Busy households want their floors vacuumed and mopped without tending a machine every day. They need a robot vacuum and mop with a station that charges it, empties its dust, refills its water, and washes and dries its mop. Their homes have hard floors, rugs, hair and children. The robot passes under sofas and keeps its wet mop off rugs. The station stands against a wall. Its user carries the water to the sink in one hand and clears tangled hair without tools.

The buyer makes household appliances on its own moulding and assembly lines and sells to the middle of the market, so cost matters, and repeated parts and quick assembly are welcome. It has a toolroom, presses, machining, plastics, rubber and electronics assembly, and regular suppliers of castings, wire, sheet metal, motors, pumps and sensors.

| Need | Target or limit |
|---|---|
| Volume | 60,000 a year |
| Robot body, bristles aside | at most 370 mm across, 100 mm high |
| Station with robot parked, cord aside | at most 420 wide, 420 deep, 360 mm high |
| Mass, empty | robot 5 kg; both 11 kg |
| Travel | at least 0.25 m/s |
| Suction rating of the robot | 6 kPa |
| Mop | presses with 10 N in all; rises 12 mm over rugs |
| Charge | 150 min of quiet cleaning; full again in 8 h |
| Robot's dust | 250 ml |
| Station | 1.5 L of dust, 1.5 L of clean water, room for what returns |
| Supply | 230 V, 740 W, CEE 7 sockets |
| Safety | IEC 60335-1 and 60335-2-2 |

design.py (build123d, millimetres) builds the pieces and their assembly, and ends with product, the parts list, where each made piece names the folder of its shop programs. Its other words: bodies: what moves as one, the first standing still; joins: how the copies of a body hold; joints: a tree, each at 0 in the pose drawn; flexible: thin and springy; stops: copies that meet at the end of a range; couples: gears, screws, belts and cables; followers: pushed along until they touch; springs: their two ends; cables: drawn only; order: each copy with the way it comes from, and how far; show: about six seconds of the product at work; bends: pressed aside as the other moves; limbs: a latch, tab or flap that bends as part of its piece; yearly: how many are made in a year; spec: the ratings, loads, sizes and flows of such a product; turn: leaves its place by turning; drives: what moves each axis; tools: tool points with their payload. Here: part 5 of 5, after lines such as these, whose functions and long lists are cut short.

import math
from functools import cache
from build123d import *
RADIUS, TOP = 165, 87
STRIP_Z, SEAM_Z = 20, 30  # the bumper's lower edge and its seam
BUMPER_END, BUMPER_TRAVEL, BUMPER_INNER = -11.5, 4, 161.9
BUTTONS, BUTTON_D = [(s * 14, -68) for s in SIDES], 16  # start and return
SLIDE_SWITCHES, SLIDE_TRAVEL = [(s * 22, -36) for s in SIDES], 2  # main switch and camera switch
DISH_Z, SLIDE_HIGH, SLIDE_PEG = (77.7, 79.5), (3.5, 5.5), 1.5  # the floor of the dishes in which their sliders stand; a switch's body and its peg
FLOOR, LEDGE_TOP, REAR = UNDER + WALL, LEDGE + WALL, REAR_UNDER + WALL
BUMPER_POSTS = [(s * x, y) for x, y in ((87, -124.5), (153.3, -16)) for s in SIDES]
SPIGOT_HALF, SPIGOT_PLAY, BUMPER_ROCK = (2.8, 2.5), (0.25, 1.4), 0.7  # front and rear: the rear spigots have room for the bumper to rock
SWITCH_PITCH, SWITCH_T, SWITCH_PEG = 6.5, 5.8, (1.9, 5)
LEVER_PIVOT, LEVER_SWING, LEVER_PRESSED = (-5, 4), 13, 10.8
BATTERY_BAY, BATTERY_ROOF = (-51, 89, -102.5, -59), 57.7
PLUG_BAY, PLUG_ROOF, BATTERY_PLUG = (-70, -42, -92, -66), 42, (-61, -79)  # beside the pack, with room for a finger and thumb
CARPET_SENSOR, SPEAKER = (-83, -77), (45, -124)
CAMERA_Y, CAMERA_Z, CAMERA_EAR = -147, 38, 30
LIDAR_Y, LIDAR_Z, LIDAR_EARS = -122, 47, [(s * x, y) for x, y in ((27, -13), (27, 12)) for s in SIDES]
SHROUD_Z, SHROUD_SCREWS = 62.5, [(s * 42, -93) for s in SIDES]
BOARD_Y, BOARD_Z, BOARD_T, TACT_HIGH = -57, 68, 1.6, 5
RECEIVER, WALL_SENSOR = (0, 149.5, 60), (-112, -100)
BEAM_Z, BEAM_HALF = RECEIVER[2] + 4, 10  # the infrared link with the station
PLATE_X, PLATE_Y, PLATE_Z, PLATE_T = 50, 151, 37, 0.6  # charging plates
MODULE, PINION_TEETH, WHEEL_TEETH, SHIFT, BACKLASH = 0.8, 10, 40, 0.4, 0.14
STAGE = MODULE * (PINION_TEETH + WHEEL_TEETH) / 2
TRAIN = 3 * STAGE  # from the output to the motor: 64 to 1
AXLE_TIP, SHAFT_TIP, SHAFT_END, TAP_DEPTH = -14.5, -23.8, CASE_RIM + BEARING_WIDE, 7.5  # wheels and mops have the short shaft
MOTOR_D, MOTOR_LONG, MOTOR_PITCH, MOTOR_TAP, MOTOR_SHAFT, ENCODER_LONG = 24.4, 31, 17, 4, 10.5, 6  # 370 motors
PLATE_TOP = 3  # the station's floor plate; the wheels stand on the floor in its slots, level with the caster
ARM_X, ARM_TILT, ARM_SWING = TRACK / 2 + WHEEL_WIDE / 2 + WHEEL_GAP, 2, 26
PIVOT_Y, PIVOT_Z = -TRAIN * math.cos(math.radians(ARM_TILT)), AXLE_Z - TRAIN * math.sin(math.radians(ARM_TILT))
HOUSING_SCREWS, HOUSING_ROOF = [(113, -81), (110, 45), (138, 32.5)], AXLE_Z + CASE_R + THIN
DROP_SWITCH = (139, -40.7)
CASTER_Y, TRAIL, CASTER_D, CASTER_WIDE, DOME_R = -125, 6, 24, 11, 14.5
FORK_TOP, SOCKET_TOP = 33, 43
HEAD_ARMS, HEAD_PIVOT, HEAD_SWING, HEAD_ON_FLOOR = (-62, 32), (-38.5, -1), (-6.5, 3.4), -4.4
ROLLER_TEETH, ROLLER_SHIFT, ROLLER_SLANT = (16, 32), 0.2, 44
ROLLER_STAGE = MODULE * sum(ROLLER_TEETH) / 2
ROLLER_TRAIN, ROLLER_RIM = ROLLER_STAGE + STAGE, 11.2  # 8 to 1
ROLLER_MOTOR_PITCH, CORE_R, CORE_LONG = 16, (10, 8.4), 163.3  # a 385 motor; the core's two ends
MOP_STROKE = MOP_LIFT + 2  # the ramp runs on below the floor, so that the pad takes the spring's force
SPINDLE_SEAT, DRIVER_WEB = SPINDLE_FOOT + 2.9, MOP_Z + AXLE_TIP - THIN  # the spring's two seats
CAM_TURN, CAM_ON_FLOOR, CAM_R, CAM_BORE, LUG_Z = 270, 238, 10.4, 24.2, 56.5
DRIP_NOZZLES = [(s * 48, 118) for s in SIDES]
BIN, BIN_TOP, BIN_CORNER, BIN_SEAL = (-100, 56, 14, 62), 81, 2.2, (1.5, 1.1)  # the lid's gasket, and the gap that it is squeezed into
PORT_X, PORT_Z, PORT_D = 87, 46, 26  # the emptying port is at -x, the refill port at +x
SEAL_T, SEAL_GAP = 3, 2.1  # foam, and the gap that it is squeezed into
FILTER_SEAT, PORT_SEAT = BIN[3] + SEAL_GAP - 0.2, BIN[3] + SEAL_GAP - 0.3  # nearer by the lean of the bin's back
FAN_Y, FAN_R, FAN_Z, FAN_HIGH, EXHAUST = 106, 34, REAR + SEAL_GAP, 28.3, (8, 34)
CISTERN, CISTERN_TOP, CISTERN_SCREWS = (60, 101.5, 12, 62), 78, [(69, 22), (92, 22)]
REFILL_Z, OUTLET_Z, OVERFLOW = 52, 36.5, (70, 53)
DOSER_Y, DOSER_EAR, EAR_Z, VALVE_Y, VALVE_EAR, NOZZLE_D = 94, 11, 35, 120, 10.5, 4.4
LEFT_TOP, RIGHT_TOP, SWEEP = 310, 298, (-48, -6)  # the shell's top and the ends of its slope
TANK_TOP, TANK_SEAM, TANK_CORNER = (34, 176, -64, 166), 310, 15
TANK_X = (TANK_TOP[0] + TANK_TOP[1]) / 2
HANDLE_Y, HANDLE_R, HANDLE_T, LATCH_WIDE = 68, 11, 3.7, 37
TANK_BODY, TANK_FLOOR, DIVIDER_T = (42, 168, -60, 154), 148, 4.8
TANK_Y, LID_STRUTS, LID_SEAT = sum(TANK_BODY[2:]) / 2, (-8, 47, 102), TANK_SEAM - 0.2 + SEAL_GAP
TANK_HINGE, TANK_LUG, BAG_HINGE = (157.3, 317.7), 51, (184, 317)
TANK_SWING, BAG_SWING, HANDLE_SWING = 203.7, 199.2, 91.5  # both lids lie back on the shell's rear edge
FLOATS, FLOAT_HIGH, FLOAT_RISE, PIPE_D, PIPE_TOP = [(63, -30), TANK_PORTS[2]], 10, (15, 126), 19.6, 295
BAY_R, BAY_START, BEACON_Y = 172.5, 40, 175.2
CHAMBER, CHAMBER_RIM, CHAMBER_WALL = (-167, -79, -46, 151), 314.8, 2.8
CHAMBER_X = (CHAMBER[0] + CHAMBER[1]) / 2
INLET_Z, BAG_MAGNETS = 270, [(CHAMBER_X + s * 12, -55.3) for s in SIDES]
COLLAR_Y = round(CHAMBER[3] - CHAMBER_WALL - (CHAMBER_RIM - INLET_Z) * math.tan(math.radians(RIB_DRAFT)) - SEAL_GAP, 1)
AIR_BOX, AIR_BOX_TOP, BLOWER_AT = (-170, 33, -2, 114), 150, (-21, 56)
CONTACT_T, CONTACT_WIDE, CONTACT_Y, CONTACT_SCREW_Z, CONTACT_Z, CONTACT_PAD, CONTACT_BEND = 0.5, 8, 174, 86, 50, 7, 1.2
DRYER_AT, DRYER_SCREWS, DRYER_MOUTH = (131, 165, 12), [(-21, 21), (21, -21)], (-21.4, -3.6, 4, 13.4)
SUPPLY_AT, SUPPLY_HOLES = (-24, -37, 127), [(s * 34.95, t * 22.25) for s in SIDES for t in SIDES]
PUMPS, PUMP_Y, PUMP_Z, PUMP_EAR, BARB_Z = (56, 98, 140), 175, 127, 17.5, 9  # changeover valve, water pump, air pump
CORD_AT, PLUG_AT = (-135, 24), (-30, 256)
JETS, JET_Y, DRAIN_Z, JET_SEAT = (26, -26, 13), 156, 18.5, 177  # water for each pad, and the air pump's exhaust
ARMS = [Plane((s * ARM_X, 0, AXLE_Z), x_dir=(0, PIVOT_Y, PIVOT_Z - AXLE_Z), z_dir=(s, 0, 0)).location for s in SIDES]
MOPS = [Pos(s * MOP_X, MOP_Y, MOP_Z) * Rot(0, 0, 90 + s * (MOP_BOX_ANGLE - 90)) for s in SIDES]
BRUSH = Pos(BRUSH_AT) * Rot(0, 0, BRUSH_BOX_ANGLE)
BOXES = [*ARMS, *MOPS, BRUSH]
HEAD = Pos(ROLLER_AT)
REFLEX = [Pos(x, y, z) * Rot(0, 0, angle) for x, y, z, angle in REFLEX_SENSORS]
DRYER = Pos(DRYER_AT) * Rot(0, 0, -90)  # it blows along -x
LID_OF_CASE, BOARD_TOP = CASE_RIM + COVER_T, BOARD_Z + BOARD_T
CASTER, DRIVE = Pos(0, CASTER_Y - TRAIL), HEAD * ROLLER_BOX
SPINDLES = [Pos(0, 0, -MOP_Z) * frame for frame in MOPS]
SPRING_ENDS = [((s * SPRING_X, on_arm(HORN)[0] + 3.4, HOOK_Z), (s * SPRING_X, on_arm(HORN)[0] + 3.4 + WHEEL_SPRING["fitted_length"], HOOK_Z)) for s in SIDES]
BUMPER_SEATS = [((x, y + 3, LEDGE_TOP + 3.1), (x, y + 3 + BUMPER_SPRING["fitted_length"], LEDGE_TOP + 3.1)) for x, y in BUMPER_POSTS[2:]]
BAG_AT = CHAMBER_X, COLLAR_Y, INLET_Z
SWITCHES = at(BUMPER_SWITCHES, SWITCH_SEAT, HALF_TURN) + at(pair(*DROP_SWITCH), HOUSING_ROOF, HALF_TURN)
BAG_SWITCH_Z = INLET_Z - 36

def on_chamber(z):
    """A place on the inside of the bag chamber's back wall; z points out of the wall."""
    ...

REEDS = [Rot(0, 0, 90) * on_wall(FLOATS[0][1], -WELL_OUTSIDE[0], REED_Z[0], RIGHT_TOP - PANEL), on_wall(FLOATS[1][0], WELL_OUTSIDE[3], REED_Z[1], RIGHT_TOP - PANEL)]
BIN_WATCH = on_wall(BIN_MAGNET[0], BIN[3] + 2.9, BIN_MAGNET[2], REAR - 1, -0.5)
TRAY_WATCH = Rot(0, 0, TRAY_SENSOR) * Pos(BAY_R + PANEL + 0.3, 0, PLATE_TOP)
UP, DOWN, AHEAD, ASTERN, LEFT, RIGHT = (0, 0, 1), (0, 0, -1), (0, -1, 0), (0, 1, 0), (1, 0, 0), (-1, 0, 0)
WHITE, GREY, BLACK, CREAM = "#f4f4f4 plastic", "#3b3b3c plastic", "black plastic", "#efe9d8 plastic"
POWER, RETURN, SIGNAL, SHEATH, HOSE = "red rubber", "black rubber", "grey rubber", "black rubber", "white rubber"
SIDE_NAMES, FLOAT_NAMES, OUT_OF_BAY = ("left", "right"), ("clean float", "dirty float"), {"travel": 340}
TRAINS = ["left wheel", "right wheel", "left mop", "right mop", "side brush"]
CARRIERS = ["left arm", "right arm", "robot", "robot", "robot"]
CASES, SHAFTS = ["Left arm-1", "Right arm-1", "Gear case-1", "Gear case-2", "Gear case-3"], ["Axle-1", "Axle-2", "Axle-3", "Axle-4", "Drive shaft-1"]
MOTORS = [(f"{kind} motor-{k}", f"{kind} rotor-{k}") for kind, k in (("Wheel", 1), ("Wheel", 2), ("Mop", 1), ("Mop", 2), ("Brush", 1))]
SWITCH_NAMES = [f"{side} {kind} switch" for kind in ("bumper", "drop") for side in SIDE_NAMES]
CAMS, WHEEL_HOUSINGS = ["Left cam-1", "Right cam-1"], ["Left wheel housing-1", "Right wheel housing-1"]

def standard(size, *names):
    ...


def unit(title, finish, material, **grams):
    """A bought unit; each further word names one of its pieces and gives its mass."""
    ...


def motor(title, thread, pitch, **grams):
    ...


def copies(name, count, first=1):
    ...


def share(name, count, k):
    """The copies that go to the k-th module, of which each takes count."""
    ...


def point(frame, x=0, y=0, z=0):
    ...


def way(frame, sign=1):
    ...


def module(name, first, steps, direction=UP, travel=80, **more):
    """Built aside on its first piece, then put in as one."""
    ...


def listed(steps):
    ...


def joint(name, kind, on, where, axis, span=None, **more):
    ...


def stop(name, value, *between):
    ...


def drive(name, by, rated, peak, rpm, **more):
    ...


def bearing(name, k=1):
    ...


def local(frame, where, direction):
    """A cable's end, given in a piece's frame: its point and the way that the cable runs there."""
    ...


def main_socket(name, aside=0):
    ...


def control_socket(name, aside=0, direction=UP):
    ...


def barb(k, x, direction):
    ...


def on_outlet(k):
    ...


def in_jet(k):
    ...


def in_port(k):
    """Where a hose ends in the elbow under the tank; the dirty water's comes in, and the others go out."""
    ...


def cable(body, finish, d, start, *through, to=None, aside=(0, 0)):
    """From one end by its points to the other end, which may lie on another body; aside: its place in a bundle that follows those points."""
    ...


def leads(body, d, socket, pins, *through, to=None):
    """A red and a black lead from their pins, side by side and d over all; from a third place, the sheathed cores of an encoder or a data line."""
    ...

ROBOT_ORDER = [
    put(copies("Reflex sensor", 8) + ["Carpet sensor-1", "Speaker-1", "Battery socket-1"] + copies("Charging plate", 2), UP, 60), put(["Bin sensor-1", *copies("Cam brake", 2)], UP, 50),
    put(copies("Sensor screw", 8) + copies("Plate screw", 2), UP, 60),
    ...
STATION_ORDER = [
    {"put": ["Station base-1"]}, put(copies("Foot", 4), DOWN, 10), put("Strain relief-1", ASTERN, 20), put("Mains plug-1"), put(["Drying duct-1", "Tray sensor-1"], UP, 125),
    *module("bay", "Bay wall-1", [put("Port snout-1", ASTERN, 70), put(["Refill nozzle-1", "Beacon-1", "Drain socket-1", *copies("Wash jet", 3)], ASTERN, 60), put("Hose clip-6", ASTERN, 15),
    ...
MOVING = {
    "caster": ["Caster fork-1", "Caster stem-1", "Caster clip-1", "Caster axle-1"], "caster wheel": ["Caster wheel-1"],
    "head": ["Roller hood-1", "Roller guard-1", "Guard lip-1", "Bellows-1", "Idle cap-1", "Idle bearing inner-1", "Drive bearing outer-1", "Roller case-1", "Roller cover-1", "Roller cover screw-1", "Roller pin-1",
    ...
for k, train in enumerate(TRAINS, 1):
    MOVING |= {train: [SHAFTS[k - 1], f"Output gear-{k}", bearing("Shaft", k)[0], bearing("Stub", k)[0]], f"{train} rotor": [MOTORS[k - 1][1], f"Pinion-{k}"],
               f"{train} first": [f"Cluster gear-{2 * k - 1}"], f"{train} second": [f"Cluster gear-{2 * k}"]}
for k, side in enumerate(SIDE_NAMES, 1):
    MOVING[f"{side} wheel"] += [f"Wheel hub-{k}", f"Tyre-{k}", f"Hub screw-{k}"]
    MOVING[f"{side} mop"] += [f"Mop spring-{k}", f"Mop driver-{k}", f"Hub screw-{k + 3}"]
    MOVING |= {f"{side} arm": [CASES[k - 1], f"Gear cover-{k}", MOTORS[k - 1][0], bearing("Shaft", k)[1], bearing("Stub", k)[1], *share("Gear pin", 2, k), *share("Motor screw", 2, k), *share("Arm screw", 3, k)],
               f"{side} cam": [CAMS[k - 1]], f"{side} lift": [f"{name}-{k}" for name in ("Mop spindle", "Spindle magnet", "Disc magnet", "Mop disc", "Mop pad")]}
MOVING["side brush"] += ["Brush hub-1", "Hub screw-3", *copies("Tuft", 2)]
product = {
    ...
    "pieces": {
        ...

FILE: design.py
        **standard("BEARING 688", "Idle bearing inner", "Idle bearing outer"), **standard("ORING 16x4", "Float ring"), **standard("FOOT 10x1.5", "Foot"),
        **standard("MAGNET 6x2", "Deck magnet", "Lid magnet", "Spindle magnet", "Disc magnet", "Shell magnet", "Bag lid magnet", "Bin magnet", "Tray magnet"),
        **unit("flanged ball bearing MF106ZZ, 6 x 10 x 3", "steel", "bearing steel", Shaft_bearing_inner=0.3, Shaft_bearing_outer=0.5),
        **unit("ball bearing MR84ZZ, 4 x 8 x 3", "steel", "bearing steel", Stub_bearing_inner=0.2, Stub_bearing_outer=0.4),
        **unit("ball bearing 6700ZZ, 10 x 15 x 4", "steel", "bearing steel", Drive_bearing_inner=0.7, Drive_bearing_outer=1.2),
        **motor("brushed DC motor 370 with magnetic encoder, 14.4 V 4 W, 5100 rpm, knurled shaft", 3, MOTOR_PITCH, Wheel_motor=57, Wheel_rotor=0.6),
        **motor("brushed DC motor 370, 14.4 V 6 W, 10000 rpm, knurled shaft", 3, MOTOR_PITCH, Mop_motor=51, Mop_rotor=0.6),
        **motor("brushed DC motor 310, 14.4 V 1 W, 9600 rpm, knurled shaft", 3, MOTOR_PITCH, Brush_motor=24, Brush_rotor=0.6),
        **motor("brushed DC motor 385, 12 V 8 W, 9500 rpm, knurled shaft", 2.5, ROLLER_MOTOR_PITCH, Roller_motor=74, Roller_rotor=0.8),
        **unit("brushless fan motor with driver and volute, 14.4 V 45 W, 6000 Pa", BLACK, "plastic", Fan=125, Fan_impeller=25),
        **unit("time-of-flight lidar with motor and angle encoder, 5 V 1.5 W", BLACK, "plastic", Lidar_base=28, Lidar_rotor=17),
        **unit("lithium-ion battery pack 4S2P, 14.4 V 5200 mAh, with protection and thermistor", "#2a5caa plastic", "cells", Battery=420),
        **unit("obstacle camera module with two line lasers, 3.3 V", BLACK, "plastic", Camera=14), **unit("infrared reflex sensor, 3.3 V", BLACK, "plastic", Reflex_sensor=2),
        **unit("infrared wall distance sensor, 3.3 V", BLACK, "plastic", Wall_sensor=1), **unit("infrared docking module with two receivers and an emitter, 3.3 V", BLACK, "plastic", Beacon_receiver=2),
        **unit("ultrasonic carpet sensor, 300 kHz", "aluminium", "aluminium", Carpet_sensor=2), **unit("speaker 20 mm, 8 ohm 1 W", BLACK, "plastic", Speaker=3),
        **unit("subminiature lever microswitch, 30 V 1 A", BLACK, "plastic", Microswitch=0.6, Bag_switch=0.6),
        **unit("subminiature lever microswitch, 30 V 1 A", "stainless steel", "stainless steel", Switch_lever=0.1, Bag_switch_lever=0.1),
        **unit("SMD push switch 6 x 6, 5 high, 1.6 N", BLACK, "pa6", Tact_switch=0.25, Tact_plunger=0.03),
        **unit("SMD slide switch JS202011JCQN with detent, 2 mm of travel", BLACK, "pa6", Slide_switch=0.25, Slide_peg=0.03),
        **unit("snap-in panel socket, 3 poles at 3 mm, 8.5 A", BLACK, "pa6", Battery_socket=1.5), **unit("keyed plug on the pack's lead, 3 poles at 3 mm, 8.5 A", BLACK, "pa6", Battery_plug=1),
        **unit("dosing pump with two outlets, 5 V 1 W", BLACK, "plastic", Dosing_pump=12),
        **unit("self-closing water coupling with lip seal, 4 mm barb", GREY, "acetal (POM)", Refill_valve=2), **unit("self-closing water coupling with lip seal, 4 mm barb", HOSE, "silicone", Refill_seal=0.2),
        **unit("pleated HEPA filter 68 x 31 x 8", WHITE, "paper", Filter=6), **unit("dust bag 2 L with card collar", "#f0eee6 fabric", "fabric", Dust_bag=22),
        "Tuft": {"bought": "tuft of PA66 bristles, 0.2 mm", "finish": BLACK, "material": "nylon bristles", "grams": 0.2, "flexible": True},
        **unit("vacuum motor 230 V 700 W with thermal fuse", "zinc steel", "steel", Vacuum_motor=870, Vacuum_impeller=30),
        **unit("radial blower 50 x 15 with brushless motor, 24 V 2 W", BLACK, "plastic", Dryer=19, Dryer_impeller=8),
        **unit("open frame power supply 230 V to 24 V, 1.5 A, 36 W", "green circuit board", "circuit board", Power_supply=68),
        **unit("diaphragm water pump 370, 24 V 4 W", "zinc steel", "plastic", Water_pump=65), **unit("diaphragm air pump 370, 24 V 4 W", "zinc steel", "plastic", Air_pump=65),
        **unit("three-way solenoid valve with one twin outlet, 24 V 2 W", "zinc steel", "plastic", Changeover_valve=45),
        **unit("infrared docking beacon with a left and a right beam and a receiver, 5 V", BLACK, "plastic", Beacon=2),
        **unit("capacitive level sensor with Hall switch, 5 V", BLACK, "plastic", Tray_sensor=2), **unit("water jet with push-in elbow for 5 mm hose", GREY, "ABS", Wash_jet=1.5),
        **unit("spring clip for 5 mm hose", "stainless steel", "stainless steel", Hose_clip=0.15), **unit("umbrella valve 10 mm, opened by 60 mbar of suction", HOSE, "silicone", Relief_valve=0.1),
        **unit("snap-in elbow for 5 mm hose", GREY, "acetal (POM)", Tank_port=3), **unit("slit valve 14 mm, opened by 50 mbar of suction", "white rubber", "silicone", Tank_valve=2),
        **unit("ring float with axial NdFeB magnet, 32 x 20.8 x 10", WHITE, "PP", Float=2.7), **unit("reed sensor, 30 V 0.1 A, closes at 0.8 mT", BLACK, "plastic", Reed_sensor=1, Bin_sensor=1),
        **unit("snap-in cord grip for a 6 mm cord and an 11.1 hole with flats", BLACK, "pa6", Strain_relief=1.2),
        **unit("moulded CEE 7/17 plug on 2 m of H05VV-F 2 x 0.75, 250 V 10 A", BLACK, "pvc", Mains_plug=145)},
    "bodies": {
        "station": ["Station base-1"],
        "robot": ["Chassis-1"] + [name for name in listed(ROBOT_ORDER) if not any(name in body for body in MOVING.values())], **MOVING,
        "emptying fan": ["Vacuum impeller-1"], "drying fan": ["Dryer impeller-1"], "bag lid": ["Bag lid-1", "Bag lid seal-1", *copies("Bag lid magnet", 2)], "bag": ["Dust bag-1"], "bag switch": ["Bag switch lever-1"],
        "tank": ["Tank-1", "Tank valve-1", *copies("Tank lid pin", 2), *copies("Float ring", 2)], "tank lid": ["Tank lid-1", "Tank gasket-1", "Relief valve-1", "Tank latch-1"], "handle": ["Tank handle-1"],
        "clean float": ["Float-1"], "dirty float": ["Float-2"]},
    "joins": [
        *([name, on, kind] for kind, pairs in {
            "glue": [(copies("Foot", 4) + ["Drying duct-1", "Tray sensor-1"], "Station base-1"), (copies("Reed sensor", 2), "Tank well-1"), (["Bag switch-1", "Inlet seal-1"], "Bag chamber-1"),
                     (["Bag lid seal-1", *copies("Bag lid magnet", 2)], "Bag lid-1"), (copies("Shell magnet", 2), "Station shell-1"), (["Tank gasket-1"], "Tank lid-1"),
                     (["Beacon-1", "Port snout-1", "Duct half-1", "Refill nozzle-1", "Drain socket-1", *copies("Wash jet", 3)], "Bay wall-1"), (["Tray magnet-1"], "Wash tray-1"),
                     (["Motor ring-1", "Motor ring-2"], "Air box-1"), (["Motor ring-3"], "Motor can-1"),
                     (["Air box-1"], "Station deck-1"),  # a bead of sealant; its screws hold it
                     (["Speaker-1", "Muffler-1", "Fan ring-1", "Carpet sensor-1", "Bin sensor-1", *copies("Microswitch", 2)], "Chassis-1"), (["Wall sensor-1"], "Lidar shroud-1"), (["Obstacle window-1"], "Bumper-1"),
                     (["Filter seal-1", "Fan ring-2"], "Intake duct-1"), (["Port seal-1"], "Emptying duct-1"), (["Bin flap-1", "Inlet flap-1", "Bin magnet-1"], "Bin-1"), (["Bin gasket-1"], "Bin lid-1"),
                     (["Bellows-1"], "Roller hood-1"), (["Guard lip-1"], "Roller guard-1"), (["Drive bearing outer-1"], "Roller case-1"), (copies("Tuft", 2), "Brush hub-1"),
                     (copies("Deck magnet", 4), "Upper housing-1"), (copies("Lid magnet", 4), "Top lid-1"),
                     *(pair for k in (1, 2) for pair in (([f"Microswitch-{k + 2}"], WHEEL_HOUSINGS[k - 1]), ([f"Spindle magnet-{k}"], f"Mop spindle-{k}"), ([f"Disc magnet-{k}"], f"Mop disc-{k}"))),
                     *(([f"Mop pad-{k}"], f"Mop disc-{k}") for k in (1, 2)),  # hook and loop, so that the pads peel off
                     *(([bearing("Shaft", k)[0], bearing("Stub", k)[0]], shaft) for k, shaft in enumerate(SHAFTS, 1))],
            "weld": [(["Duct half-2"], "Duct half-1"), (["Water tank lid-1"], "Water tank-1"), (["Tank latch-1"], "Tank lid-1"), (["Strainer-1"], "Wash tray-1")],
            "snap": [(["Strain relief-1"], "Station base-1"), (copies("Tank port", 3), "Tank well-1"), (["Roller guard-1"], "Roller hood-1"), (["Caster clip-1"], "Caster stem-1"), (["Bin lid-1"], "Bin-1"),
                     (["Battery socket-1"], "Chassis-1")],
            "solder": [(copies("Tact switch", 2) + copies("Slide switch", 2), "Main board-1")], "rests": [(["Wash tray-1"], "Station base-1"), (["Button-1"], "Tact plunger-1"), (["Button-2"], "Tact plunger-2")],
            "overmould": [(["Tyre-1"], "Wheel hub-1"), (["Tyre-2"], "Wheel hub-2"), (["Roller sleeve-1"], "Roller core-1")],
            "magnet": [(["Disc magnet-1"], "Spindle magnet-1"), (["Disc magnet-2"], "Spindle magnet-2")],
            "press": [(copies("Bag lid pin", 2), "Station shell-1"), (["Tank valve-1", *copies("Tank lid pin", 2), *copies("Float ring", 2)], "Tank-1"),
                      (["Relief valve-1"], "Tank lid-1"), (["Battery plug-1"], "Battery socket-1"), *(([f"Tank seal-{k}"], f"Tank port-{k}") for k in (1, 2, 3)),
                      *(([f"Slider-{k}"], f"Slide peg-{k}") for k in (1, 2)), (["Caster stem-1", "Caster axle-1"], "Caster fork-1"), (copies("Head pin", 2), "Roller hood-1"), (["Roller pin-1"], "Roller case-1"),
                      (["Drive bearing inner-1"], "Roller gear-1"), (["Idle bearing outer-1"], "Roller core-1"), (["Idle bearing inner-1"], "Idle cap-1"), (["Roller pinion-1"], "Roller rotor-1"),
                      *(pair for k in range(1, 6) for pair in (([bearing("Shaft", k)[1]], CASES[k - 1]), ([bearing("Stub", k)[1]], f"Gear cover-{k}"),
                                                               ([f"Output gear-{k}"], SHAFTS[k - 1]), ([f"Pinion-{k}"], MOTORS[k - 1][1])))],
        }.items() for names, on in pairs for name in names)],
    "joints": [
        {**joint("travel", "slide", "station", (0, 0, PLATE_TOP), AHEAD, (0, OUT_OF_BAY["travel"]), comes_out=True, lifts_off=True), "moves": "robot"},  # its wheels drive it anywhere on the floor
        *(joint(f"{side} arm", "hinge", "robot", point(arm, TRAIN), RIGHT, (0, ARM_SWING), after=OUT_OF_BAY, lifted=True) for side, arm in zip(SIDE_NAMES, ARMS)),
        *(joint(train + stage, "hinge", carrier, point(box, k * STAGE), LEFT if box in ARMS else UP)
          for train, carrier, box in zip(TRAINS, CARRIERS, BOXES) for k, stage in enumerate(("", " second", " first", " rotor"))),
        *(joint(f"{side} cam", "hinge", f"{side} mop", point(box), axis, (0, CAM_TURN), after=OUT_OF_BAY, holds_by=[brake, cam])
          for side, box, axis, brake, cam in zip(SIDE_NAMES, MOPS, (UP, DOWN), copies("Cam brake", 2), CAMS)),
        *(joint(f"{side} lift", "slide", f"{side} mop", point(box, z=AXLE_TIP), DOWN, (0, MOP_STROKE)) for side, box in zip(SIDE_NAMES, MOPS)),
        joint("caster", "hinge", "robot", (0, CASTER_Y, FORK_TOP), UP), joint("caster wheel", "hinge", "caster", point(CASTER, z=CASTER_D / 2), LEFT),
        joint("head", "hinge", "robot", point(HEAD, 0, *HEAD_PIVOT), LEFT, HEAD_SWING, after=OUT_OF_BAY, lifted=True, holds_by="load"),
        *(joint(name, "hinge", "head", point(DRIVE, x), LEFT) for name, x in (("roller", 0), ("roller cluster", ROLLER_STAGE), ("roller rotor", ROLLER_TRAIN))),
        joint("lidar", "hinge", "robot", (0, LIDAR_Y, SHROUD_Z), UP), joint("fan", "hinge", "robot", (0, FAN_Y, FAN_Z + 11), UP),
        {**joint("bumper", "turn-slide", "robot", (0, BUMPER_POSTS[0][1], SEAM_Z), ASTERN, about=list(UP), after={"bumper.slide": BUMPER_TRAVEL / 2}),
         "range": {"slide": [0, BUMPER_TRAVEL], "turn": [-BUMPER_ROCK, BUMPER_ROCK]}},  # a knock on one side rocks it, and works that side's switch alone
        *(joint(name, "slide", "robot", (*where, BOARD_TOP + SLIDE_HIGH[0]), LEFT, (0, SLIDE_TRAVEL), holds_by=[f"Slide peg-{k}", f"Slide switch-{k}"])
          for k, (name, where) in enumerate(zip(("main switch", "camera switch"), SLIDE_SWITCHES), 1)),
        *(joint(name, "slide", "robot", (*where, BOARD_TOP + TACT_HIGH), DOWN, (0, 0.25), holds_by=[f"Tact plunger-{k}", f"Tact switch-{k}"])
          for k, (name, where) in enumerate(zip(("start button", "return button"), BUTTONS), 1)),
        *(joint(name, "hinge", "robot", point(place, *LEVER_PIVOT, SWITCH_T / 2), DOWN, (0, LEVER_SWING), holds_by=[f"Switch lever-{k}", f"Microswitch-{k}"])
          for k, (name, place) in enumerate(zip(SWITCH_NAMES, SWITCHES), 1)),
        joint("top lid", "slide", "robot", (0, 0, TOP), UP, (0, 70), comes_out=True, after=OUT_OF_BAY, holds_by="hand"),  # four pairs of magnets keep it on
        joint("bin", "slide", "robot", (0, sum(BIN[2:]) / 2, BIN_TOP), UP, (0, 60), comes_out=True, after={**OUT_OF_BAY, "top lid": 70}, holds_by="hand"),
        joint("emptying fan", "hinge", "station", (*BLOWER_AT, AIR_BOX_TOP + 23), UP), joint("drying fan", "hinge", "station", DRYER_AT, UP),
        joint("bag lid", "hinge", "station", (CHAMBER_X, *BAG_HINGE), RIGHT, (0, BAG_SWING), holds_by="hand"),  # two pairs of magnets hold it on its seal
        joint("bag", "slide", "station", BAG_AT, UP, (0, 165), comes_out=True, after={"bag lid": BAG_SWING}, holds_by="hand"),
        joint("bag switch", "hinge", "station", point(on_chamber(BAG_SWITCH_Z), *LEVER_PIVOT, SWITCH_T / 2), way(on_chamber(BAG_SWITCH_Z), -1), (-LEVER_PRESSED, LEVER_SWING - LEVER_PRESSED),
              holds_by=["Bag switch lever-1", "Bag switch-1"]),
        joint("tank", "slide", "station", (TANK_X, TANK_Y, TANK_FLOOR), UP, (0, 160), comes_out=True, holds_by="hand"),
        joint("tank lid", "hinge", "tank", (TANK_X, *TANK_HINGE), RIGHT, (0, TANK_SWING), after={"latch": 4}, holds_by="hand"),
        joint("handle", "hinge", "tank", (TANK_X, HANDLE_Y, TANK_SEAM), LEFT, (0, HANDLE_SWING), holds_by="hand"),
        *(joint(name, "slide", "tank", (*where, TANK_FLOOR), UP, (0, rise), holds_by="load") for name, where, rise in zip(FLOAT_NAMES, FLOATS, FLOAT_RISE))],
    "limbs": [{"name": "latch", "of": "Tank latch-1", "box": [[-20, 0, -3.5], [20, 17, 1]], "at": [TANK_X, TANK_TOP[2] + 0.6, RIGHT_TOP + 17], "axis": list(RIGHT), "range": [0, 4]}],
    "stops": [
        *(s for k, side in enumerate(SIDE_NAMES, 1) for s in (
            stop(f"{side} arm", 0, CASES[k - 1], WHEEL_HOUSINGS[k - 1]), stop(f"{side} arm", ARM_SWING, CASES[k - 1], WHEEL_HOUSINGS[k - 1]),
            stop(f"{side} cam", 0, CAMS[k - 1], f"Mop spindle-{k}"), stop(f"{side} cam", CAM_TURN, CAMS[k - 1], f"Mop spindle-{k}"))),
        stop("bumper.slide", 0, "Bumper-1", "Chassis-1"), stop("bumper.slide", BUMPER_TRAVEL, "Bumper-1", "Chassis-1"),
        stop("head", HEAD_SWING[0], "Roller hood-1", "Chassis-1"), stop("head", HEAD_SWING[1], "Roller guard-1", "Chassis-1"), stop("bag lid", BAG_SWING, "Bag lid-1", "Station shell-1"),
        stop("tank lid", TANK_SWING, "Tank lid-1", "Station shell-1"), stop("handle", HANDLE_SWING, "Tank handle-1", "Tank lid-1"),
        *(s for k, (name, rise) in enumerate(zip(FLOAT_NAMES, FLOAT_RISE), 1) for s in (stop(name, 0, f"Float-{k}", "Tank-1"), stop(name, rise, f"Float-{k}", f"Float ring-{k}")))],
    "couples": [
        *({"follows": train + follows, "drive": train + leads, "ratio": -WHEEL_TEETH / PINION_TEETH, "between": between} for k, train in enumerate(TRAINS, 1) for follows, leads, between in (
            (" second", "", [f"Cluster gear-{2 * k}", f"Output gear-{k}"]), (" first", " second", share("Cluster gear", 2, k)), (" rotor", " first", [f"Pinion-{k}", f"Cluster gear-{2 * k - 1}"]))),
        {"follows": "roller cluster", "drive": "roller", "ratio": -ROLLER_TEETH[1] / ROLLER_TEETH[0], "between": ["Roller cluster-1", "Roller gear-1"]},
        {"follows": "roller rotor", "drive": "roller cluster", "ratio": -WHEEL_TEETH / PINION_TEETH, "between": ["Roller pinion-1", "Roller cluster-1"]}],
    "followers": [*({"joint": f"{side} lift", "between": [f"Mop spindle-{k}", CAMS[k - 1]], "toward": 1} for k, side in enumerate(SIDE_NAMES, 1)),
                  *({"joint": name, "between": [f"Switch lever-{k}", by], "toward": -1} for k, (name, by) in enumerate(zip(SWITCH_NAMES, ("Bumper-1", "Bumper-1", *CASES[:2])), 1)),
                  {"joint": "bag switch", "between": ["Bag switch lever-1", "Dust bag-1"], "toward": -1}],
    "springs": [
        *(spring for k, side in enumerate(SIDE_NAMES, 1) for spring in (
            {"copy": f"Wheel spring-{k}", "from": [f"{side} arm", list(SPRING_ENDS[k - 1][0])], "to": ["robot", list(SPRING_ENDS[k - 1][1])]},
            {"copy": f"Bumper spring-{k}", "from": ["bumper", list(BUMPER_SEATS[k - 1][0])], "to": ["robot", list(BUMPER_SEATS[k - 1][1])]},
            {"copy": f"Mop spring-{k}", "from": [f"{side} lift", point(SPINDLES[k - 1], z=SPINDLE_SEAT)], "to": [f"{side} mop", point(SPINDLES[k - 1], z=DRIVER_WEB)]}))],
    "bends": [*([f"Dock contact-{k}", f"Charging plate-{k}"] for k in (1, 2)), ["Bellows-1", "Bin-1"],
              *([tuft, other] for tuft in copies("Tuft", 2) for other in ("Station base-1", "Foot-2", "Tyre-2", "Wheel hub-2"))],
    "drives": [
        *(drive(name, by, 0.3, 1, 80, brake=False) for name, by in zip(TRAINS[:2], MOTORS)), *(drive(name, by, 0.25, 0.9, 160) for name, by in zip(TRAINS[2:4], MOTORS[2:])),
        drive("side brush", MOTORS[4], 0.03, 0.15, 150),
        drive("roller", ("Roller motor-1", "Roller rotor-1"), 0.05, 0.3, 1150), drive("lidar", ("Lidar base-1", "Lidar rotor-1"), 0.002, 0.005, 360),
        drive("fan", ("Fan-1", "Fan impeller-1"), 0.012, 0.02, 25000), drive("emptying fan", ("Vacuum motor-1", "Vacuum impeller-1"), 0.12, 0.3, 30000),
        drive("drying fan", ("Dryer-1", "Dryer impeller-1"), 0.002, 0.004, 5000)],
    "tools": [{"on": "Bin-1", "at": [sum(BIN[:2]) / 2, sum(BIN[2:]) / 2, PORT_Z], "payload_kg": 0.15}],
    # Mains, 230 V 3.2 A: cord, fuse on the control board, then the power supply and, through the 16 A relay, the vacuum motor.
    # 24 V 1.5 A from the power supply: MOSFETs of the control board switch pumps, valve, dryer and, once the robot's load is sensed on them, the contacts.
    # 5 V from the control board's regulator: its controller, the beacon, which also hears the robot's calls, tray sensor, bag switch and reed sensors.
    # 24 V 0.8 A over contacts and plates to the main board's charger, 16.56 V 1 A, which feeds the pack ahead of the main switch and reads its thermistor.
    # 14.4 V 7 A from the battery, through the fuse and the MOSFET of the main switch, which cuts all drives: bridges that limit their current for wheels (1.9 A),
    # mops (1.5 A), roller (3.3 A, with a PTC fuse) and side brush (0.33 A), and the fan's own driver.
    # 5 V 2 A from a step-down converter: processor, lidar, dosing pump, speaker. 3.3 V 0.8 A from a regulator: controller, camera, encoders, docking module, sensors, switches.
    # Each lead plugs into the socket that it is named for; the control board's three mains sockets are each keyed to their own plug
    "cables": [
        cable("robot", HOSE, 5, ((PORT_X, CISTERN[3] + 5, OUTLET_Z), ASTERN), ((PORT_X, DOSER_Y - 19, OUTLET_Z), ASTERN)),  # tank to dosing pump
        cable("robot", HOSE, 5, ((PORT_X, VALVE_Y - 6, REFILL_Z), AHEAD), ((PORT_X, CISTERN[3] + 5, REFILL_Z), AHEAD)),  # refill valve to tank
        cable("robot", HOSE, 4, ((PORT_X, DOSER_Y + 16, OUTLET_Z + 3), ASTERN), (85, 132, 44), (70, 141, 57), (51, 129, 57), ((*DRIP_NOZZLES[0], REAR + 3), DOWN)),  # to the left pad
        cable("robot", HOSE, 4, ((PORT_X, DOSER_Y + 16, OUTLET_Z - 3), ASTERN), (82, 128, 37), (68, 139, 46), (47, 142, 57), (19, 139, 68), (-27, 129, 69),
              ((*DRIP_NOZZLES[1], REAR + 3), DOWN)),  # to the right pad
        *(cable("robot", finish, 1.44, ((BATTERY_BAY[0] + 3.5, BATTERY_PLUG[1] + y, 20), RIGHT), (-58, BATTERY_PLUG[1] + y, 21), ((BATTERY_PLUG[0], BATTERY_PLUG[1] + y, PLUG_ROOF - 15), UP))
          for finish, y in ((POWER, 3), (RETURN, -3), (SIGNAL, 0))),  # the pack and its thermistor to its plug
        *leads("robot", 3.2, "battery", (4, -4, 0), (57, -89, 68), (41, -87, 62), (10, -79, 60), (-48, -78, 63), ((*BATTERY_PLUG, PLUG_ROOF + 6), DOWN)),  # battery socket
        *leads("robot", 2.4, "roller", (-2, 2), (38, -14, 65), (36, -18, 53), (29, -39, 52), (32, -46, 54), local(DRIVE, (ROLLER_TRAIN + 7, 0, -37.8), UP), to="head"),  # roller motor
        *leads("robot", 2.8, "left wheel", (-6, -4, 3), (97, -52, 62), ((94, PIVOT_Y, PIVOT_Z + 10.7), DOWN), to="left arm"),  # left wheel motor and encoder
        *leads("robot", 1.6, "left wheel", (6, 0), (126, -30, 69), ((DROP_SWITCH[0], DROP_SWITCH[1] + 1.5, HOUSING_ROOF + 3), AHEAD)),  # left drop switch
        *leads("robot", 2.4, "left mop", (-5, -3), (86, -13, 74), (128, -15, 76), (146, -1, 71), (152, 41, 57), local(MOPS[0], (TRAIN + MOTOR_D / 2, 0, -26), RIGHT)),  # left mop motor
        cable("robot", SIGNAL, 1.8, main_socket("left mop", 1), (85, -12, 73), (116, -17, 76), (135, -9, 75), (143, 18, 69), (110, 53, 54), (95, 68, 52), (63, 74, 52),
              local(REFLEX[4], (0, 0, 8), DOWN)),  # left mop sensor
        *leads("robot", 1.6, "left mop", (5, 1), (85, -13, 74), (115, -19, 77), (134, -11, 76), (143, 17, 69), (110, 53, 54), (99, 66, 56), (76, 66, 59), (53, 67, 65), local(BIN_WATCH, (0, -9, 2), ASTERN)),  # bin sensor
        cable("robot", SIGNAL, 1.8, main_socket("rear", -1.25), (89, -21, 70), (112, -29, 73), (132, -32, 76), (145, -16, 71), local(REFLEX[2], (0, 0, 8), DOWN)),  # left rear cliff sensor
        cable("robot", POWER, 1.6, main_socket("charge", -2), (88, -9, 78), (145, 5, 74), (112, 54, 62), (95, 84, 59), (77, 114, 60), (67, 130, 56),
              ((PLATE_X + 5, PLATE_Y - 11, PLATE_Z + PLATE_T), DOWN)),  # left charging plate
        cable("robot", SIGNAL, 1.8, main_socket("front left"), (43, -92, 69), (51, -96, 61), (62, -113, 57), local(REFLEX[0], (0, 0, 8), DOWN)),  # left front cliff sensor
        cable("robot", SIGNAL, 1.8, main_socket("front left", 2.5), (54, -93, 72), (82, -87, 66), (93, -86, 53), (99, -92, 35), local(REFLEX[6], (0, 4, 4), AHEAD)),  # left side cliff sensor
        *leads("robot", 1.6, "front left", (1.25, -1.25), (63, -92, 71), (87, -89, 62), (93, -92, 49), local(SWITCHES[0], (0, -1.5, 4), ASTERN)),  # left bumper switch
        *leads("robot", 2.8, "right wheel", (-6, -4, 3), (-96, -51, 64), ((-94, PIVOT_Y, PIVOT_Z + 10.7), DOWN), to="right arm"),  # right wheel motor and encoder
        *leads("robot", 1.6, "right wheel", (6, 0), (-123, -30, 70), ((-DROP_SWITCH[0], DROP_SWITCH[1] + 1.5, HOUSING_ROOF + 3), AHEAD)),  # right drop switch
        *leads("robot", 2.4, "right mop", (-4, -2), (-78, -14, 74), (-135, -24, 78), (-152, -4, 70), (-149, 48, 59),
               local(MOPS[1], (TRAIN + MOTOR_D / 2, 0, -26), RIGHT)),  # right mop motor
        cable("robot", SIGNAL, 1.8, main_socket("right mop", 2), (-114, -12, 77), (-133, -5, 75), (-142, 20, 67), (-111, 55, 60), (-99, 99, 60), (-83, 112, 63), (-58, 107, 60),
              (-47, 90, 55), local(REFLEX[5], (0, 0, 8), DOWN)),  # right mop sensor
        cable("robot", SIGNAL, 1.8, main_socket("rear"), (-90, -21, 71), (-133, -29, 76), (-145, -4, 70), (-143, 28, 61), local(REFLEX[3], (0, 0, 8), DOWN)),  # right rear cliff sensor
        cable("robot", RETURN, 1.6, main_socket("charge", 2), (41, -16, 66), (26, -22, 59), (-83, -20, 68), (-129, -32, 77), (-147, -17, 76), (-132, 91, 65), (-83, 124, 62),
              ((-PLATE_X - 5, PLATE_Y - 11, PLATE_Z + PLATE_T), DOWN)),  # right charging plate
        cable("robot", SIGNAL, 1.8, main_socket("front right", -0.6), (-48, -93, 66), (-55, -94, 51), (-61, -102, 35), (-69, -126, 41), local(REFLEX[1], (0, 0, 8), DOWN)),  # right front cliff sensor
        cable("robot", SIGNAL, 1.8, main_socket("front right", 3.1), (-47, -94, 66), (-62, -91, 51), (-75, -89, 40), (-92, -92, 32), local(REFLEX[7], (0, -4, 4), ASTERN)),  # right side cliff sensor

        *leads("robot", 1.6, "front right", (0.6, -1.9), (-50, -93, 66), (-72, -89, 42), local(SWITCHES[1], (0, -1.5, 4), ASTERN)),  # right bumper switch
        *leads("robot", 3.2, "fan", (-6, -2, 4), (-13, -9, 70), (-84, -28, 65), (-132, -22, 75), (-145, 16, 71), (-113, 51, 57), (-104, 75, 54), (-101, 97, 57), (-89, 112, 63),
               local(Pos(0, FAN_Y) * Rot(0, 0, 170), (FAN_R, 0, 50), RIGHT)),  # fan
        *leads("robot", 1.6, "doser", (-0.75, 0.75), (124, -30, 80), (143, -25, 79), (135, 22, 77), (112, 49, 53), ((PORT_X + 6, DOSER_Y - 10, OUTLET_Z), RIGHT)),  # dosing pump
        cable("robot", SIGNAL, 1.8, main_socket("rear", 2.5), (81, -17, 78), (121, -29, 76), (141, -16, 77), (142, 15, 76), (110, 55, 62), (98, 72, 60), (68, 109, 59), (34, 140, 60),
              local(Pos(RECEIVER), (BEAM_HALF + 1, 6, 4), RIGHT)),  # beacon receiver
        *leads("robot", 2, "side brush", (-1, 1), (-55, -90, 66), (-56, -92, 49), (-56, -102, 39),
               local(BRUSH * Pos(TRAIN, 0) * Rot(0, 0, 160), (MOTOR_D / 2, 0, -9), RIGHT)),  # side brush motor
        *leads("robot", 2, "lidar", (-1.9, -0.6, 1.25), (16, -94, 71), (25, -101, 60), (28, -116, 58), ((19, LIDAR_Y, LIDAR_Z + 8), RIGHT)),  # lidar
        cable("robot", SIGNAL, 2, main_socket("camera"), (-14, -95, 70), (-17, -100, 61), (-23, -116, 54), (-22, -126, 46), ((-19, CAMERA_Y + 5, CAMERA_Z + 6), AHEAD)),  # camera
        *leads("robot", 1.6, "speaker", (-0.6, 0.6), (29, -94, 69), (32, -98, 61), (36, -105, 58), (44, -121, 41), ((*SPEAKER, LEDGE_TOP + 4.5), DOWN)),  # speaker
        *leads("robot", 1.8, "carpet", (1.25, 0), (-38, -96, 73), (-59, -84, 60), ((*CARPET_SENSOR, FLOOR + 9), DOWN)),  # carpet sensor
        cable("robot", SIGNAL, 1.4, main_socket("front right", 1.9), (-59, -93, 66), (-92, -86, 63), (-102, -92, 61), (-107, -96, 70),
              local(Pos(*WALL_SENSOR, SHROUD_Z + 1.8) * Rot(0, 0, -50), (0, 3, 7), AHEAD)),  # wall sensor
        cable("station", HOSE, 5, in_port(2), barb(2, 6, ASTERN)),  # air from the dirty tank
        cable("station", HOSE, 5, barb(2, -6, AHEAD), (132, 142, 127), (124, 137, 108), (107, 148, 88), (67, 178, 72), (31, 188, 54), in_jet(2)),  # exhaust of the air pump to the tray
        cable("station", HOSE, 5, in_port(0), barb(1, 6, ASTERN)),  # clean water to its pump
        cable("station", HOSE, 5, barb(1, -6, AHEAD), (91, 133, 136), (74, 123, 136), (57, 133, 136), barb(0, 0, ASTERN)),  # pump to valve
        cable("station", HOSE, 5, on_outlet(1), (53, 182, 106), (34, 182, 58), in_jet(0)),  # valve to the left jet
        cable("station", HOSE, 5, on_outlet(0), (40, 182, 106), (9, 183, 86), (-16, 183, 64), in_jet(1)),  # valve to the right jet
        cable("station", HOSE, 5, on_outlet(2), (66, 184, 108), (75, 188, 79), (83, 180, 60), ((PORT_X, 161.6, REFILL_Z), AHEAD)),  # valve to the refill nozzle
        cable("station", HOSE, 5, ((0, JET_SEAT + 5, DRAIN_Z + 3), UP), (9, 185, 49), (38, 188, 74), (84, 176, 94), (111, 155, 109), (120, 137, 121), (123, 116, 130),
              in_port(1)),  # sump to the dirty tank
        cable("station", SHEATH, 6, local(Pos(*PLUG_AT, 19.25), (-62, 0, 0), RIGHT), (-122, 245, 22), (-135, 221, 24), (-135, 202, 24), (-135, 188, 24), (-135, 172, 25), (-131, 145, 41),
              (-120, 150, 110), (-109, 155, 133), (-88, 160, 151), (-64, 170, 149), control_socket("mains", 0, DOWN)),  # mains cord
        cable("station", SHEATH, 3.6, control_socket("supply in"), (-58, 150, 149), (-64, 121, 153), (-67, 107, 154), (-74, 62, 156), (-63, 10, 157), (-59, -7, 156), (-58, -29, 151),
              local(Pos(SUPPLY_AT), (-34.6, 0, 10), DOWN)),  # mains to the power supply
        cable("station", SHEATH, 3.6, control_socket("vacuum"), (-55, 136, 142), (-55, 122, 156), (-58, 117, 177), (-59, 114, 212), (-47, 98, 214), local(Pos(BLOWER_AT) * Rot(0, 0, 120),
              (42.3, 0, AIR_BOX_TOP + SEAL_GAP + 38), DOWN)),  # vacuum motor
        *leads("station", 2.8, "supply out", (-2.5, 2.5), (1, 125, 146), (12, 109, 155), (30, 69, 157), (25, 23, 157), (11, -9, 156), (10, -28, 150), local(Pos(SUPPLY_AT), (34.6, 0, 10), DOWN)),  # 24 V
        *leads("station", 2, "valve", (-1, 1), (24, 167, 147), (29, 166, 157), (44, 171, 180), ((PUMPS[0], PUMP_Y, PUMP_Z + 44), DOWN)),  # valve
        *leads("station", 2, "water", (-1, 1), (26, 164, 149), (45, 164, 173), (77, 170, 197), ((PUMPS[1], PUMP_Y, PUMP_Z + 58), DOWN)),  # water pump
        *leads("station", 2, "air", (-1, 1), (26, 164, 151), (50, 164, 171), (89, 164, 189), (128, 172, 197), ((PUMPS[2], PUMP_Y, PUMP_Z + 58), DOWN)),  # air pump
        *leads("station", 2, "dryer", (-1, 1), (21, 158, 144), (29, 170, 138), (29, 177, 122), (38, 178, 109), (73, 173, 97), (129, 169, 60), local(DRYER, (0, 20, 15), DOWN)),  # dryer
        cable("station", POWER, 1.6, control_socket("contacts", -1.25), (-4, 181, 144), (18, 181, 138), (27, 183, 126), (32, 185, 116), (38, 186, 106), (46, 183, 96),
              ((PLATE_X, CONTACT_Y + CONTACT_T, CONTACT_SCREW_Z + 6), AHEAD)),  # left contact
        cable("station", RETURN, 1.6, control_socket("contacts", 1.25), (-3, 182, 144), (20, 183, 142), (30, 184, 128), (23, 186, 109), (-38, 188, 94),
              ((-PLATE_X, CONTACT_Y + CONTACT_T, CONTACT_SCREW_Z + 6), AHEAD)),  # right contact
        *leads("station", 2, "beacon", (-4, -2, 2), (4, 182, 142), (21, 183, 138), (28, 185, 126), (26, 188, 106), (6, 191, 74), ((0, BEACON_Y + 8, BEAM_Z), AHEAD)),  # beacon
        *leads("station", 2, "tray", (-3, -1, 2), (15, 182, 140), (26, 183, 137), (30, 186, 123), (21, 188, 106), (-47, 183, 58), (-74, 171, 35), (-91, 157, 26),
               local(TRAY_WATCH, (3, 0, 10), DOWN)),  # tray sensor
        *leads("station", 1.6, "bag", (-0.75, 0.75), (-30, 179, 142), (-69, 164, 140), (-100, 148, 137), (-118, 142, 142), (-123, 143, 150), (-123, 143, 160),
               ((CHAMBER_X, CHAMBER[3] - 7.2, BAG_SWITCH_Z - 1.5), UP)),  # bag switch
        *leads("station", 1.6, "floats", (-2, 0), (5, 124, 143), (14, 112, 152), (28, 88, 158), (35, 20, 166), (36, -14, 187), (36, -25, 187), local(REEDS[0], (0, -9, 2), ASTERN)),  # clean water level
        *leads("station", 1.6, "floats", (2, 0), (14, 148, 146), (26, 164, 153), (49, 163, 186), (132, 160, 248), local(REEDS[1], (0, 9, 2), AHEAD)),  # dirty water level
    ],
    "order": [*STATION_ORDER, *module("robot", "Chassis-1", ROBOT_ORDER, AHEAD, 250)],
    "show": [
        {"move": {"travel": 270, "left wheel": 442, "right wheel": 442, "caster wheel": 1290, "lidar": 720, "side brush": 360, "roller": 720}, "seconds": 1.6},
        {"move": {"left mop": -CAM_ON_FLOOR, "right mop": CAM_ON_FLOOR, "left cam": CAM_ON_FLOOR, "right cam": CAM_ON_FLOOR, "head": HEAD_ON_FLOOR,
                  "lidar": 1080, "side brush": 540, "roller": 1080, "fan": 720}, "seconds": 0.8},
        {"move": {"travel": 340, "left wheel": 557, "right wheel": 557, "caster wheel": 1625, "left mop": -720 - CAM_ON_FLOOR, "right mop": 720 + CAM_ON_FLOOR,
                  "lidar": 1800, "side brush": 1080, "roller": 2160, "fan": 2160}, "seconds": 1.4, "steady": True},
        {"move": {"left mop": -720, "right mop": 720, "left cam": 0, "right cam": 0, "head": 0, "lidar": 2160}, "seconds": 0.6},
        {"move": {"travel": 0, "left wheel": 0, "right wheel": 0, "caster wheel": 0, "lidar": 2880}, "seconds": 1.6},
        {"move": {"emptying fan": 1440, "drying fan": 720, "handle": 90}, "seconds": 0.6}],
    "spec": {"grams": 4260 + 5000, "volts": 230, "watts": 740,
             "flows": [{"of": "air", "in": [-PORT_X, PORT_SEAT + 10, PORT_Z], "out": [CHAMBER_X, COLLAR_Y - 5, INLET_Z], "bore": 20}]},
}
